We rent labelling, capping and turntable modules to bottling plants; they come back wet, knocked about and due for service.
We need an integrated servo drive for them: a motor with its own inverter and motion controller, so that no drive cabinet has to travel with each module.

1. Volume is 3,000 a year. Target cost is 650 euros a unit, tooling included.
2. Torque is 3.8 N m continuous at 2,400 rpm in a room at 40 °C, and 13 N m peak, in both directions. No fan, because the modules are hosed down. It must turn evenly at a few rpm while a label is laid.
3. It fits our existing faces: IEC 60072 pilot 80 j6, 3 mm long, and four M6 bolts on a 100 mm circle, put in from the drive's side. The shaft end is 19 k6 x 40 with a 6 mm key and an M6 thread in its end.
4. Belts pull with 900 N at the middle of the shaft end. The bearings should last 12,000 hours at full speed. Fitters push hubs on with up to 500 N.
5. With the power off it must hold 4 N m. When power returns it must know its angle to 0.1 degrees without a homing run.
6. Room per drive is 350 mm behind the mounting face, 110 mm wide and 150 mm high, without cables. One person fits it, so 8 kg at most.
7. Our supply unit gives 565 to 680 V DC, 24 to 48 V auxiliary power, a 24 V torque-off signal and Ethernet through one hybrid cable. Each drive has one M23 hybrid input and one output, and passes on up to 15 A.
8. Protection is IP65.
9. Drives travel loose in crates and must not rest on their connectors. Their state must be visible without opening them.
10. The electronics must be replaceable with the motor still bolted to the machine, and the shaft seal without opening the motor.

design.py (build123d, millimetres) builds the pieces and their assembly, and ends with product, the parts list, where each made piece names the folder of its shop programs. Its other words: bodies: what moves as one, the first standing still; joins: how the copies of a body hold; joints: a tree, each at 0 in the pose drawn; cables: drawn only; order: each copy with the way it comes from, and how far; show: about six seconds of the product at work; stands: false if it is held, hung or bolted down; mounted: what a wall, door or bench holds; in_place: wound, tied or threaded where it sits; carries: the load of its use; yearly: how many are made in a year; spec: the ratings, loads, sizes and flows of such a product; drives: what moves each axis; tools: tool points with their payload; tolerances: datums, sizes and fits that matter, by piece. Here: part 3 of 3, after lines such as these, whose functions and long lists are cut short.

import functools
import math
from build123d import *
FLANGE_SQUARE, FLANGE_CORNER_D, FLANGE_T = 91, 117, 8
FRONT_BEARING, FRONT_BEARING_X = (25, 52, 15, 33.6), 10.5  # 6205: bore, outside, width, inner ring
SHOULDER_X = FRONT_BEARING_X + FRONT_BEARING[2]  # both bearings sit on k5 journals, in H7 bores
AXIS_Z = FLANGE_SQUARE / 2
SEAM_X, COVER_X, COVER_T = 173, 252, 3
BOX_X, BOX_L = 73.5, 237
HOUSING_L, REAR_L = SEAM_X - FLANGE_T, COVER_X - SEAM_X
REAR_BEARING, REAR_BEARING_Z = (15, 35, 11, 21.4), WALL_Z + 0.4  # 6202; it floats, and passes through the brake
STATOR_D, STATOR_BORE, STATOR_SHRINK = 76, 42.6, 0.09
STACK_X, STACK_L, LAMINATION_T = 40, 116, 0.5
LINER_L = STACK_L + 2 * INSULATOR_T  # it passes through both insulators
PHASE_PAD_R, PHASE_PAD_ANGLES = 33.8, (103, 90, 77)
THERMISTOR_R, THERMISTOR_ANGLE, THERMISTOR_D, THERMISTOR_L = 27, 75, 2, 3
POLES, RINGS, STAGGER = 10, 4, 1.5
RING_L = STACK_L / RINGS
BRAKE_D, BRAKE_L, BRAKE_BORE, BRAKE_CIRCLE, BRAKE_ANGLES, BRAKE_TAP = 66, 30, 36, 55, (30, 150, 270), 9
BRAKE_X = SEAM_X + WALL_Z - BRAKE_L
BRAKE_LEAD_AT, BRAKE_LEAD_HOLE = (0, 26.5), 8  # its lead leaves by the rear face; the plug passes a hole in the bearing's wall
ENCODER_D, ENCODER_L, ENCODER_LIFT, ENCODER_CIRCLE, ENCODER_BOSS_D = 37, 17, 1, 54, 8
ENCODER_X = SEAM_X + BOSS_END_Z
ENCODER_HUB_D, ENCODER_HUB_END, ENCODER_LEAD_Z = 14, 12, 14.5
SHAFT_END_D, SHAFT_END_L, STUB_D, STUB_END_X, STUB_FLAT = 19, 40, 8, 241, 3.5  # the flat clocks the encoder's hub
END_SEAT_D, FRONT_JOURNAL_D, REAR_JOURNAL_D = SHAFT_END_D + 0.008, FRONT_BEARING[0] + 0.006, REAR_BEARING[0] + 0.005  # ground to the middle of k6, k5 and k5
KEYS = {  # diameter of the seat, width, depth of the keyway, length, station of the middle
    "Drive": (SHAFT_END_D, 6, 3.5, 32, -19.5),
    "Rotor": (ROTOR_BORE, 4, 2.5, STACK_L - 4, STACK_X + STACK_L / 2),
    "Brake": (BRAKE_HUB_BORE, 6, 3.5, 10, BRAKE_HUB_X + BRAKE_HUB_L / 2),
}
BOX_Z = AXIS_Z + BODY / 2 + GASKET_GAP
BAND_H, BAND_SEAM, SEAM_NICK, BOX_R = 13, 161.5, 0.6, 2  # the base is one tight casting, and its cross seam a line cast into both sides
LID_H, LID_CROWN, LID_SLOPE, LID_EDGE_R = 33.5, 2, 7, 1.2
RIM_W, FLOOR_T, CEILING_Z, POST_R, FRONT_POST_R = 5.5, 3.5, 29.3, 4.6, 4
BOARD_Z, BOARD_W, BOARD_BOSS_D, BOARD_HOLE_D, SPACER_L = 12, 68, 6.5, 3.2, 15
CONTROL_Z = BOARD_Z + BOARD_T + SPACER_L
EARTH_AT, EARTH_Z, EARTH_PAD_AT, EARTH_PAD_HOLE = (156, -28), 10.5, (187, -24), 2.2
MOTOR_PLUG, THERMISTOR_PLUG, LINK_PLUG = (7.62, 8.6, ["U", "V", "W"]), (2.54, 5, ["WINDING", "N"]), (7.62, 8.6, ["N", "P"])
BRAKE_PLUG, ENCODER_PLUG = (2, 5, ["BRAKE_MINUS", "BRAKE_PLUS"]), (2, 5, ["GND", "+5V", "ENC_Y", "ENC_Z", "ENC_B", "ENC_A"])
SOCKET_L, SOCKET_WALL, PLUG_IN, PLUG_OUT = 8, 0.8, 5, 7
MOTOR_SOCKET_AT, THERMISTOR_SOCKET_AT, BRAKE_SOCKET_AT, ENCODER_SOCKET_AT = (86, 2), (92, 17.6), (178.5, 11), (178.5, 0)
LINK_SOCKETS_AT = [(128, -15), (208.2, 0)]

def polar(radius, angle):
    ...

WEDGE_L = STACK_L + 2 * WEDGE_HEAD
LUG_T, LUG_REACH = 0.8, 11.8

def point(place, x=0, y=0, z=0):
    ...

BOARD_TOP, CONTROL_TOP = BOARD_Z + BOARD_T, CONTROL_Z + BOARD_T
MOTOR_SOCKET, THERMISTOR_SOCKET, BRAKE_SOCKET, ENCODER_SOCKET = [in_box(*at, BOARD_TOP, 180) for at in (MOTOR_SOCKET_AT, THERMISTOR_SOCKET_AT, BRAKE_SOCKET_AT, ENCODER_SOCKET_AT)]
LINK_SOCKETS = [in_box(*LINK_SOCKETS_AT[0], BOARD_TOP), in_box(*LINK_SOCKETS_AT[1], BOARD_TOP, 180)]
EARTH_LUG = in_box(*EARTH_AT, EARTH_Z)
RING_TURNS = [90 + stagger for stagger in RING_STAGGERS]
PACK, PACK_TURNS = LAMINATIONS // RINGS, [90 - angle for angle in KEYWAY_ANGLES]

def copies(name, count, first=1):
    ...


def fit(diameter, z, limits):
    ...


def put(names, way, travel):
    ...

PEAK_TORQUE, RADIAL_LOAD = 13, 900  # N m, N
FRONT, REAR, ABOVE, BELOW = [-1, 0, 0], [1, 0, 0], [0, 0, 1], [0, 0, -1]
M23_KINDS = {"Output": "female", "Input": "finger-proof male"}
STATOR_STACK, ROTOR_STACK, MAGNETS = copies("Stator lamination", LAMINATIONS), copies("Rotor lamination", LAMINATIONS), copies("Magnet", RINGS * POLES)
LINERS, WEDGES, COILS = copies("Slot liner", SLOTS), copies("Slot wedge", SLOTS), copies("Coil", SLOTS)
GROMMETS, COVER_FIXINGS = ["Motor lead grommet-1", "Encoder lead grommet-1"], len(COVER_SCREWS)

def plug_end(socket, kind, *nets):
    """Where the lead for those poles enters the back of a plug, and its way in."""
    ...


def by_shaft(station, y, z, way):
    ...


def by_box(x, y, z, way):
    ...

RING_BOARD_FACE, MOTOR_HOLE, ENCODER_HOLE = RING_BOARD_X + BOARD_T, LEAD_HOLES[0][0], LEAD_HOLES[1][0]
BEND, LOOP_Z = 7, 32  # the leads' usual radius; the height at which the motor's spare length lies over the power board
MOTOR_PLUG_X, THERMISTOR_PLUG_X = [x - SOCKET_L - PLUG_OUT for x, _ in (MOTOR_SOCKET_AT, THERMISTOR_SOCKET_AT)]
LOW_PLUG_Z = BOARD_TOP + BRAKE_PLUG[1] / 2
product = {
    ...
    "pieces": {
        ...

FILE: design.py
        "Module screw": {"bought": "ISO4762 M3x10"},
        "Board screw": {"bought": "ISO7380 M3x6"},
        "Earth screw": {"bought": "ISO7380 M4x6"},
    },
    "bodies": {
        "frame": ["Stator housing-1"],
        "rotor": [
            "Shaft-1", *ROTOR_STACK, *MAGNETS, "Rotor wrap-1", *copies("Balancing ring", 2), *[f"{name} key-1" for name in KEYS], "Bearing circlip-1", "Circlip-1",
            "Front bearing inner ring-1", "Rear bearing inner ring-1", "Brake hub-1", "Brake disc-1", "Encoder hub-1", "Encoder hub screw-1",
        ],
    },
    "joins": [
        *[[name, "Stator housing-1", "press"] for name in STATOR_STACK],  # they are bonded to one stack, which is shrunk in
        *[[name, "Stator housing-1", "press"] for name in (*copies("Stator pin", 2), "Housing dowel-1", *copies("Roof dowel", 2))],
        *[[name, "Shaft-1", "press"] for name in ROTOR_STACK + copies("Balancing ring", 2)],  # the sheets are bonded to four packs first
        *[["Rotor wrap-1", name, "tie"] for name in MAGNETS],  # each is also bonded with epoxy between the ribs of the core
        *[[coil, "End insulator-2", "tie"] for coil in COILS],
        *[[coil, "Winding board-1", "solder"] for coil in COILS],
        *[[liner, coil, "tie"] for liner, coil in zip(LINERS, COILS)],  # each lies under the two coils of its slot, and in their resin
        *[["Winding potting-1", name, "glue"] for name in (*copies("End insulator", 2), *WEDGES)],
        ["End insulator-1", STATOR_STACK[0], "glue"], ["End insulator-2", STATOR_STACK[-1], "glue"],  # by pegs, coils and the potting's resin
        ["Thermistor-1", "Winding board-1", "solder"],
        *[[f"{name} key-1", "Shaft-1", "press"] for name in KEYS],
        ["Front bearing inner ring-1", "Shaft-1", "press"], ["Rear bearing inner ring-1", "Shaft-1", "press"],
        ["Shaft seal-1", "Front flange-1", "press"],
        *[[name, "Box base-1", "press"] for name in (*copies("Lid dowel", 2), *GROMMETS)],
        *[[f"{name} socket shell-1", f"{name} socket insert-1", "snap"] for name in M23_KINDS],
        ["Lamp window-1", "Lid-1", "glue"], ["Warning label-1", "Lid-1", "glue"], ["Insulating sheet-1", "Box base-1", "glue"],
        *[[name, "Power board-1", "solder"] for name in ("Power module-1", "Motor socket-1", "Thermistor socket-1", "Link socket-1", "Stacker header-1")],
        *[[name, "Connector board-1", "solder"] for name in ("Output socket contacts-1", "Input socket contacts-1", "Link socket-2", "Brake socket-1", "Encoder socket-1", "Bus header-1")],
        *[[name, "Control board-1", "solder"] for name in ("Stacker socket-1", "Bus socket-1")],
    ],
    "tolerances": {
        "Shaft": {"datums": [[0, -FRONT_JOURNAL_D / 2 - 1, SHOULDER_X], [0, -FRONT_JOURNAL_D / 2, FRONT_BEARING_X + 1]], "features": [
            fit(END_SEAT_D, -SHAFT_END_L / 2, [-0.006, 0.007]),  # 19 k6
            fit(FRONT_JOURNAL_D, FRONT_BEARING_X + FRONT_BEARING[2] / 2, [-0.004, 0.005]),  # 25 k5
            fit(REAR_JOURNAL_D, SEAM_X + REAR_BEARING_Z + REAR_BEARING[2] / 2, [-0.004, 0.004]),  # 15 k5
        ]},
        "Stator housing": {"features": [fit(STATOR_D, STACK_X - FLANGE_T + STACK_L / 2, "H6")]},
        "Stator lamination": {"features": [fit(STATOR_D + STATOR_SHRINK, LAMINATION_T / 2, [0, 0.09])]},  # the die is new at the drawn size, and wears larger
    },
    "joints": [{"name": "shaft", "type": "hinge", "on": "frame", "moves": "rotor", "at": [0, 0, AXIS_Z], "axis": [1, 0, 0]}],
    "drives": [{"joint": "shaft", "by": ["Coil-1", "Magnet-1"], "rated": 3.8, "peak": PEAK_TORQUE, "speed": 2400 * 6, "brake": True}],
    "tools": [{"on": "Shaft-1", "at": [-SHAFT_END_L / 2, 0, AXIS_Z], "payload_kg": RADIAL_LOAD / 10}],
    # Rails, all from the cabinet unit through the input socket, and on at 15 A through the connector board to the output socket:
    #   link, 565 to 680 V DC, 1.7 A here: fuse on the connector board, link leads, capacitors with their bleed resistor, and IGBT module on the power board;
    #   auxiliary, 24 to 48 V DC, 0.6 A here while the brake lifts: bus stacker, control board (5 V and 3.3 V converters, brake driver);
    #   torque-off, 24 V DC, 7 mA: bus stacker, two optocouplers on the control board, which cut the gate signals' buffer and isolator, and let the brake close;
    #   gate supply, 15 V, 50 mA, and 5 V for the measurements: power stacker, isolating converter on the power board.
    # Motor, 1.8 A rated and 6.4 A peak: IGBT module, motor plug, three 0.75 mm2 leads, winding board.
    # Thermistor: on the link's side of the barrier, by a two-core lead and a plug of its own to the power board's converter.
    # Brake, 0.46 A: driver on the control board, bus stacker, connector board, brake plug, two-core lead.
    # Encoder: 5 V and RS-422 on the control board, bus stacker, connector board, encoder plug, a screened data cable and a supply pair.
    # Earth: both sockets, connector board, 1.5 mm2 lead, screw in the base; from there by the box screws to both housings, and by the lid screws to the lid.
    # Motor and link leads have reinforced insulation. Every plug passes its grommet, and the motor's leads are long enough to be threaded before the rear housing goes on.
    "cables": [
        *[{"d": 1.6, "finish": colour, "through": [
            by_shaft(RING_BOARD_FACE, *polar(PHASE_PAD_R, angle), REAR), by_box(MOTOR_HOLE - 2 - BEND, 5.6 * k, -10, [0.95, -0.3 * k, 0]),
            by_box(MOTOR_HOLE - 2, 3.6 * k, BEND - 10, [0, -0.1 * k, 1]), by_box(MOTOR_HOLE - 2, 2.2 * k, BOARD_Z, ABOVE), by_box(MOTOR_HOLE - 2, 2.2 * k, LOOP_Z - BEND, ABOVE),
            by_box(MOTOR_HOLE - 2 - BEND, 2.2 * k, LOOP_Z, FRONT), by_box(MOTOR_SOCKET_AT[0], 2.2 * k, LOOP_Z, FRONT), by_box(MOTOR_PLUG_X, MOTOR_SOCKET_AT[1] + MOTOR_PLUG[0] * k, LOOP_Z, FRONT),
            by_box(MOTOR_PLUG_X - BEND, MOTOR_SOCKET_AT[1] + MOTOR_PLUG[0] * k, LOOP_Z - BEND, BELOW), plug_end(MOTOR_SOCKET, MOTOR_PLUG, phase),
        ]} for k, phase, angle, colour in zip((-1, 0, 1), "UVW", PHASE_PAD_ANGLES, ("brown plastic", "black plastic", "grey plastic"))],
        {"d": 1.6, "finish": "white plastic", "through": [
            by_shaft(RING_BOARD_FACE, *polar(THERMISTOR_R, THERMISTOR_ANGLE), REAR), by_box(MOTOR_HOLE - BEND, 5, -15, [0.95, -0.2, 0.2]),
            by_box(MOTOR_HOLE + 1.5, 3, -6, ABOVE), by_box(MOTOR_HOLE + 1.5, 3, LOOP_Z - BEND, ABOVE), by_box(MOTOR_HOLE - BEND, 6, LOOP_Z + 2, [-0.9, 0.4, 0]),
            by_box(THERMISTOR_PLUG_X, THERMISTOR_SOCKET_AT[1], LOW_PLUG_Z + 2 * BEND, FRONT), by_box(THERMISTOR_PLUG_X - BEND, THERMISTOR_SOCKET_AT[1], LOW_PLUG_Z + BEND, BELOW),
            plug_end(THERMISTOR_SOCKET, THERMISTOR_PLUG, "WINDING", "N"),
        ]},
        {"d": 1.6, "finish": "red plastic", "through": [
            by_shaft(BRAKE_X + BRAKE_L, *BRAKE_LEAD_AT, REAR), by_shaft(BOX_X + ENCODER_HOLE - 1.5 - BEND, *BRAKE_LEAD_AT, REAR), by_box(ENCODER_HOLE - 1.5, 2.5, -9, [0, 0.3, 0.95]),
            by_box(ENCODER_HOLE - 1, 5.5, FLOOR_T + 2, [0, 0.3, 0.95]), plug_end(BRAKE_SOCKET, BRAKE_PLUG, "BRAKE_MINUS", "BRAKE_PLUS"),
        ]},
        *[{"d": 2.2, "finish": colour, "through": [
            by_shaft(ENCODER_X + ENCODER_LEAD_Z, y, ENCODER_D / 2 - 0.1, ABOVE), by_shaft(ENCODER_X + ENCODER_LEAD_Z - BEND, y, ENCODER_D / 2 + BEND, FRONT),
            by_shaft(BOX_X + ENCODER_HOLE + 1.5 + BEND, y, ENCODER_D / 2 + BEND, FRONT), by_shaft(BOX_X + ENCODER_HOLE + 1.5, y, ENCODER_D / 2 + 2 * BEND, ABOVE),
            by_box(ENCODER_HOLE + 1.5, y, LOW_PLUG_Z - BEND - 1.5, ABOVE), plug_end(ENCODER_SOCKET, ENCODER_PLUG, *nets),
        ]} for y, nets, colour in ((-2, ENCODER_PLUG[2][:2], "grey plastic"), (1, ENCODER_PLUG[2][2:], "orange plastic"))],
        *[{"d": 2.4, "finish": colour, "through": [
            [*plug_end(LINK_SOCKETS[0], LINK_PLUG, net)[:2], REAR], by_box(ENCODER_SOCKET_AT[0] - 6, LINK_SOCKETS_AT[0][1] / 3 + side * LINK_PLUG[0] / 2, CONTROL_Z - 4.5, [0.92, 0.4, 0]),
            plug_end(LINK_SOCKETS[1], LINK_PLUG, net),
        ]} for side, net, colour in ((1, "P", "red plastic"), (-1, "N", "blue plastic"))],
        {"d": 2, "finish": "#9bb52c plastic", "through": [
            ["frame", point(EARTH_LUG, LUG_REACH, 0, 2), REAR], by_box(EARTH_PAD_AT[0] - 13, EARTH_AT[1] + 0.5, EARTH_Z + 8.3, [0, 0.15, 1]),
            by_box(EARTH_PAD_AT[0] - 6.5, EARTH_PAD_AT[1] - 1.7, EARTH_Z + 14.8, [0.97, 0.25, 0]), by_box(*EARTH_PAD_AT, EARTH_Z + 8.3, BELOW), by_box(*EARTH_PAD_AT, BOARD_TOP, BELOW),
        ]},
    ],
    # Screws that carry the earth go in dry, all others with medium threadlocker; the boards are soldered and lacquered on the bench
    "order": [
        {"group": "stator", "steps": [
            *[put(name, REAR, 5) for name in STATOR_STACK],
            put(LINERS, REAR, LINER_L + 2), put("End insulator-1", FRONT, 10), put("End insulator-2", REAR, 10),
            *[{"put": [name], "in_place": "wound"} for name in COILS],
            put(WEDGES, REAR, WEDGE_L + 5), put("Thermistor-1", REAR, 10), {"put": ["Winding potting-1"], "in_place": "poured"}, put("Winding board-1", REAR, 10),
        ]},
        {"group": "flange", "steps": [
            {"put": ["Front flange-1"]}, put(["Front bearing inner ring-1", "Front bearing outer ring-1"], REAR, 20),
            put("Bearing retainer-1", REAR, 10), put(copies("Retainer screw", 4), REAR, 15), put("Flange O-ring-1", REAR, 20),
        ]},
        *[{"group": f"pack {ring + 1}", "steps": [put(name, REAR, 5) for name in ROTOR_STACK[ring * PACK:(ring + 1) * PACK]]} for ring in range(RINGS)],
        {"group": "rotor", "steps": [
            {"put": ["Shaft-1"]}, put("Balancing ring-1", REAR, STUB_END_X - SHOULDER_X), put("Rotor key-1", ABOVE, 10),
            *[put(f"@pack {ring + 1}", REAR, STUB_END_X - STACK_X - ring * RING_L + 5) for ring in range(RINGS)],
            *[put(name, [0, *polar(1, RING_TURNS[k // POLES] + 360 / POLES * k)], 10) for k, name in enumerate(MAGNETS)],
            put("Balancing ring-2", REAR, STUB_END_X - STACK_X - STACK_L + 5), {"put": ["Rotor wrap-1"], "in_place": "wound"},
            put("Brake key-1", ABOVE, 10), put("Brake hub-1", REAR, 60), put("Circlip-1", REAR, 45), put(["Rear bearing inner ring-1", "Rear bearing outer ring-1"], REAR, 30),
            put("@flange", FRONT, SHAFT_END_L + 35), put("Bearing circlip-1", FRONT, SHAFT_END_L + 15),
        ]},
        {"group": "rear", "steps": [
            {"put": ["Rear housing-1"]}, put("Wave washer-1", FRONT, 65), put(["Brake body-1", "Brake armature-1", "Brake disc-1"], FRONT, 50),
            put(copies("Brake screw", 3), REAR, 50), put("Housing O-ring-1", FRONT, 10),
        ]},
        {"group": "power", "steps": [
            {"put": ["Power board-1"]}, put("Power module-1", BELOW, 10), put(["Motor socket-1", "Thermistor socket-1", "Link socket-1", "Stacker header-1"], ABOVE, 10),
        ]},

        {"group": "connector", "steps": [
            {"put": ["Connector board-1"]}, *[put([f"{name} socket insert-1", f"{name} socket contacts-1"], BELOW, 10) for name in M23_KINDS],
            put(copies("Insert O-ring", 2), BELOW, 50), put(["Link socket-2", "Brake socket-1", "Encoder socket-1", "Bus header-1"], ABOVE, 10),
        ]},
        {"group": "control", "steps": [{"put": ["Control board-1"]}, put(["Stacker socket-1", "Bus socket-1"], BELOW, 10)]},
        {"group": "lid", "steps": [{"put": ["Lid-1"]}, put("Lamp window-1", ABOVE, 20), put("Warning label-1", ABOVE, 20)]},
        {"put": ["Stator housing-1"]}, put(copies("Stator pin", 2), ABOVE, 10),
        put("@stator", REAR, HOUSING_L), put("Housing dowel-1", REAR, 10), put("@rotor", FRONT, STUB_END_X), put(copies("Flange screw", 4), FRONT, 20),
        put("@rear", REAR, 80), put(copies("Tie screw", 4), REAR, 95),
        put(["Encoder body-1", "Encoder coupling-1", "Encoder hub-1"], REAR, 25), put("Encoder hub screw-1", REAR, 25), put(copies("Encoder screw", 2), REAR, 30),
        put("Housing O-ring-2", REAR, 10), put("Rear cover-1", REAR, 10), put(copies("Cover washer", COVER_FIXINGS), REAR, 10), put(copies("Cover screw", COVER_FIXINGS), REAR, 15),
        put(copies("Roof dowel", 2), ABOVE, 10), put("Box gasket-1", ABOVE, 10), put(copies("Box shim", 8), ABOVE, 10),
        put("Box base-1", ABOVE, 15), put(copies("Box washer", 8), ABOVE, 15), put(copies("Box screw", 8), ABOVE, 25), put(copies("Lid dowel", 2), ABOVE, 10), put(GROMMETS, ABOVE, 25),
        put("Insulating sheet-1", ABOVE, 15), put("Thermal pad-1", ABOVE, 15), put("@power", ABOVE, 20), put(copies("Module screw", 2), ABOVE, 20),
        put("@connector", ABOVE, 65), put(copies("Socket O-ring", 2), BELOW, 55), put([f"{name} socket shell-1" for name in M23_KINDS], BELOW, 55), put(copies("Socket screw", 8), BELOW, 60),
        put(copies("Board screw", 4), ABOVE, 10), put(copies("Spacer", 4), ABOVE, 10), put("Earth lug-1", ABOVE, 10), put("Earth washer-1", ABOVE, 10), put("Earth screw-1", ABOVE, 15),
        put(["Motor plug-1", "Thermistor plug-1", "Brake plug-1", "Encoder plug-1", "Link plug-2"], FRONT, PLUG_IN + 1), put("Link plug-1", REAR, PLUG_IN + 1),
        put("@control", ABOVE, 15), put(copies("Board screw", 4, 5), ABOVE, 10),
        put("Lid O-ring-1", ABOVE, 40), put("@lid", ABOVE, 40), put(copies("Lid washer", 6), ABOVE, 10), put(copies("Lid screw", 6), ABOVE, 45),
        put("Shaft seal-1", FRONT, SHAFT_END_L + 10), put("Drive key-1", ABOVE, 10),
    ],
    "show": [
        *[{"move": {"shaft": angle}, "seconds": 0.5} for angle in (90, 180, 270, 360)],
        {"move": {"shaft": 1440}, "seconds": 2, "steady": True}, {"move": {"shaft": 0}, "seconds": 2},
    ],
    "carries": [{"on": ["Shaft-1"], "newtons": RADIAL_LOAD}],
    "stands": False,
    "mounted": ["Front flange-1"],
    "spec": {
        "size": [SHAFT_END_L + BOX_X + BOX_L, FLANGE_SQUARE, BOX_Z + BAND_H + LID_H],
        "grams": 7000,
        "mates": [["Front flange-1", "PCD 100"]],
        "loads": [{"joint": "shaft", "newton_metres": PEAK_TORQUE}, {"on": "Shaft-1", "newtons": RADIAL_LOAD, "way": BELOW, "at": [-SHAFT_END_L / 2, 0, AXIS_Z]}],
        "volts": 565, "watts": 1050, "ip": 65,
    },
}
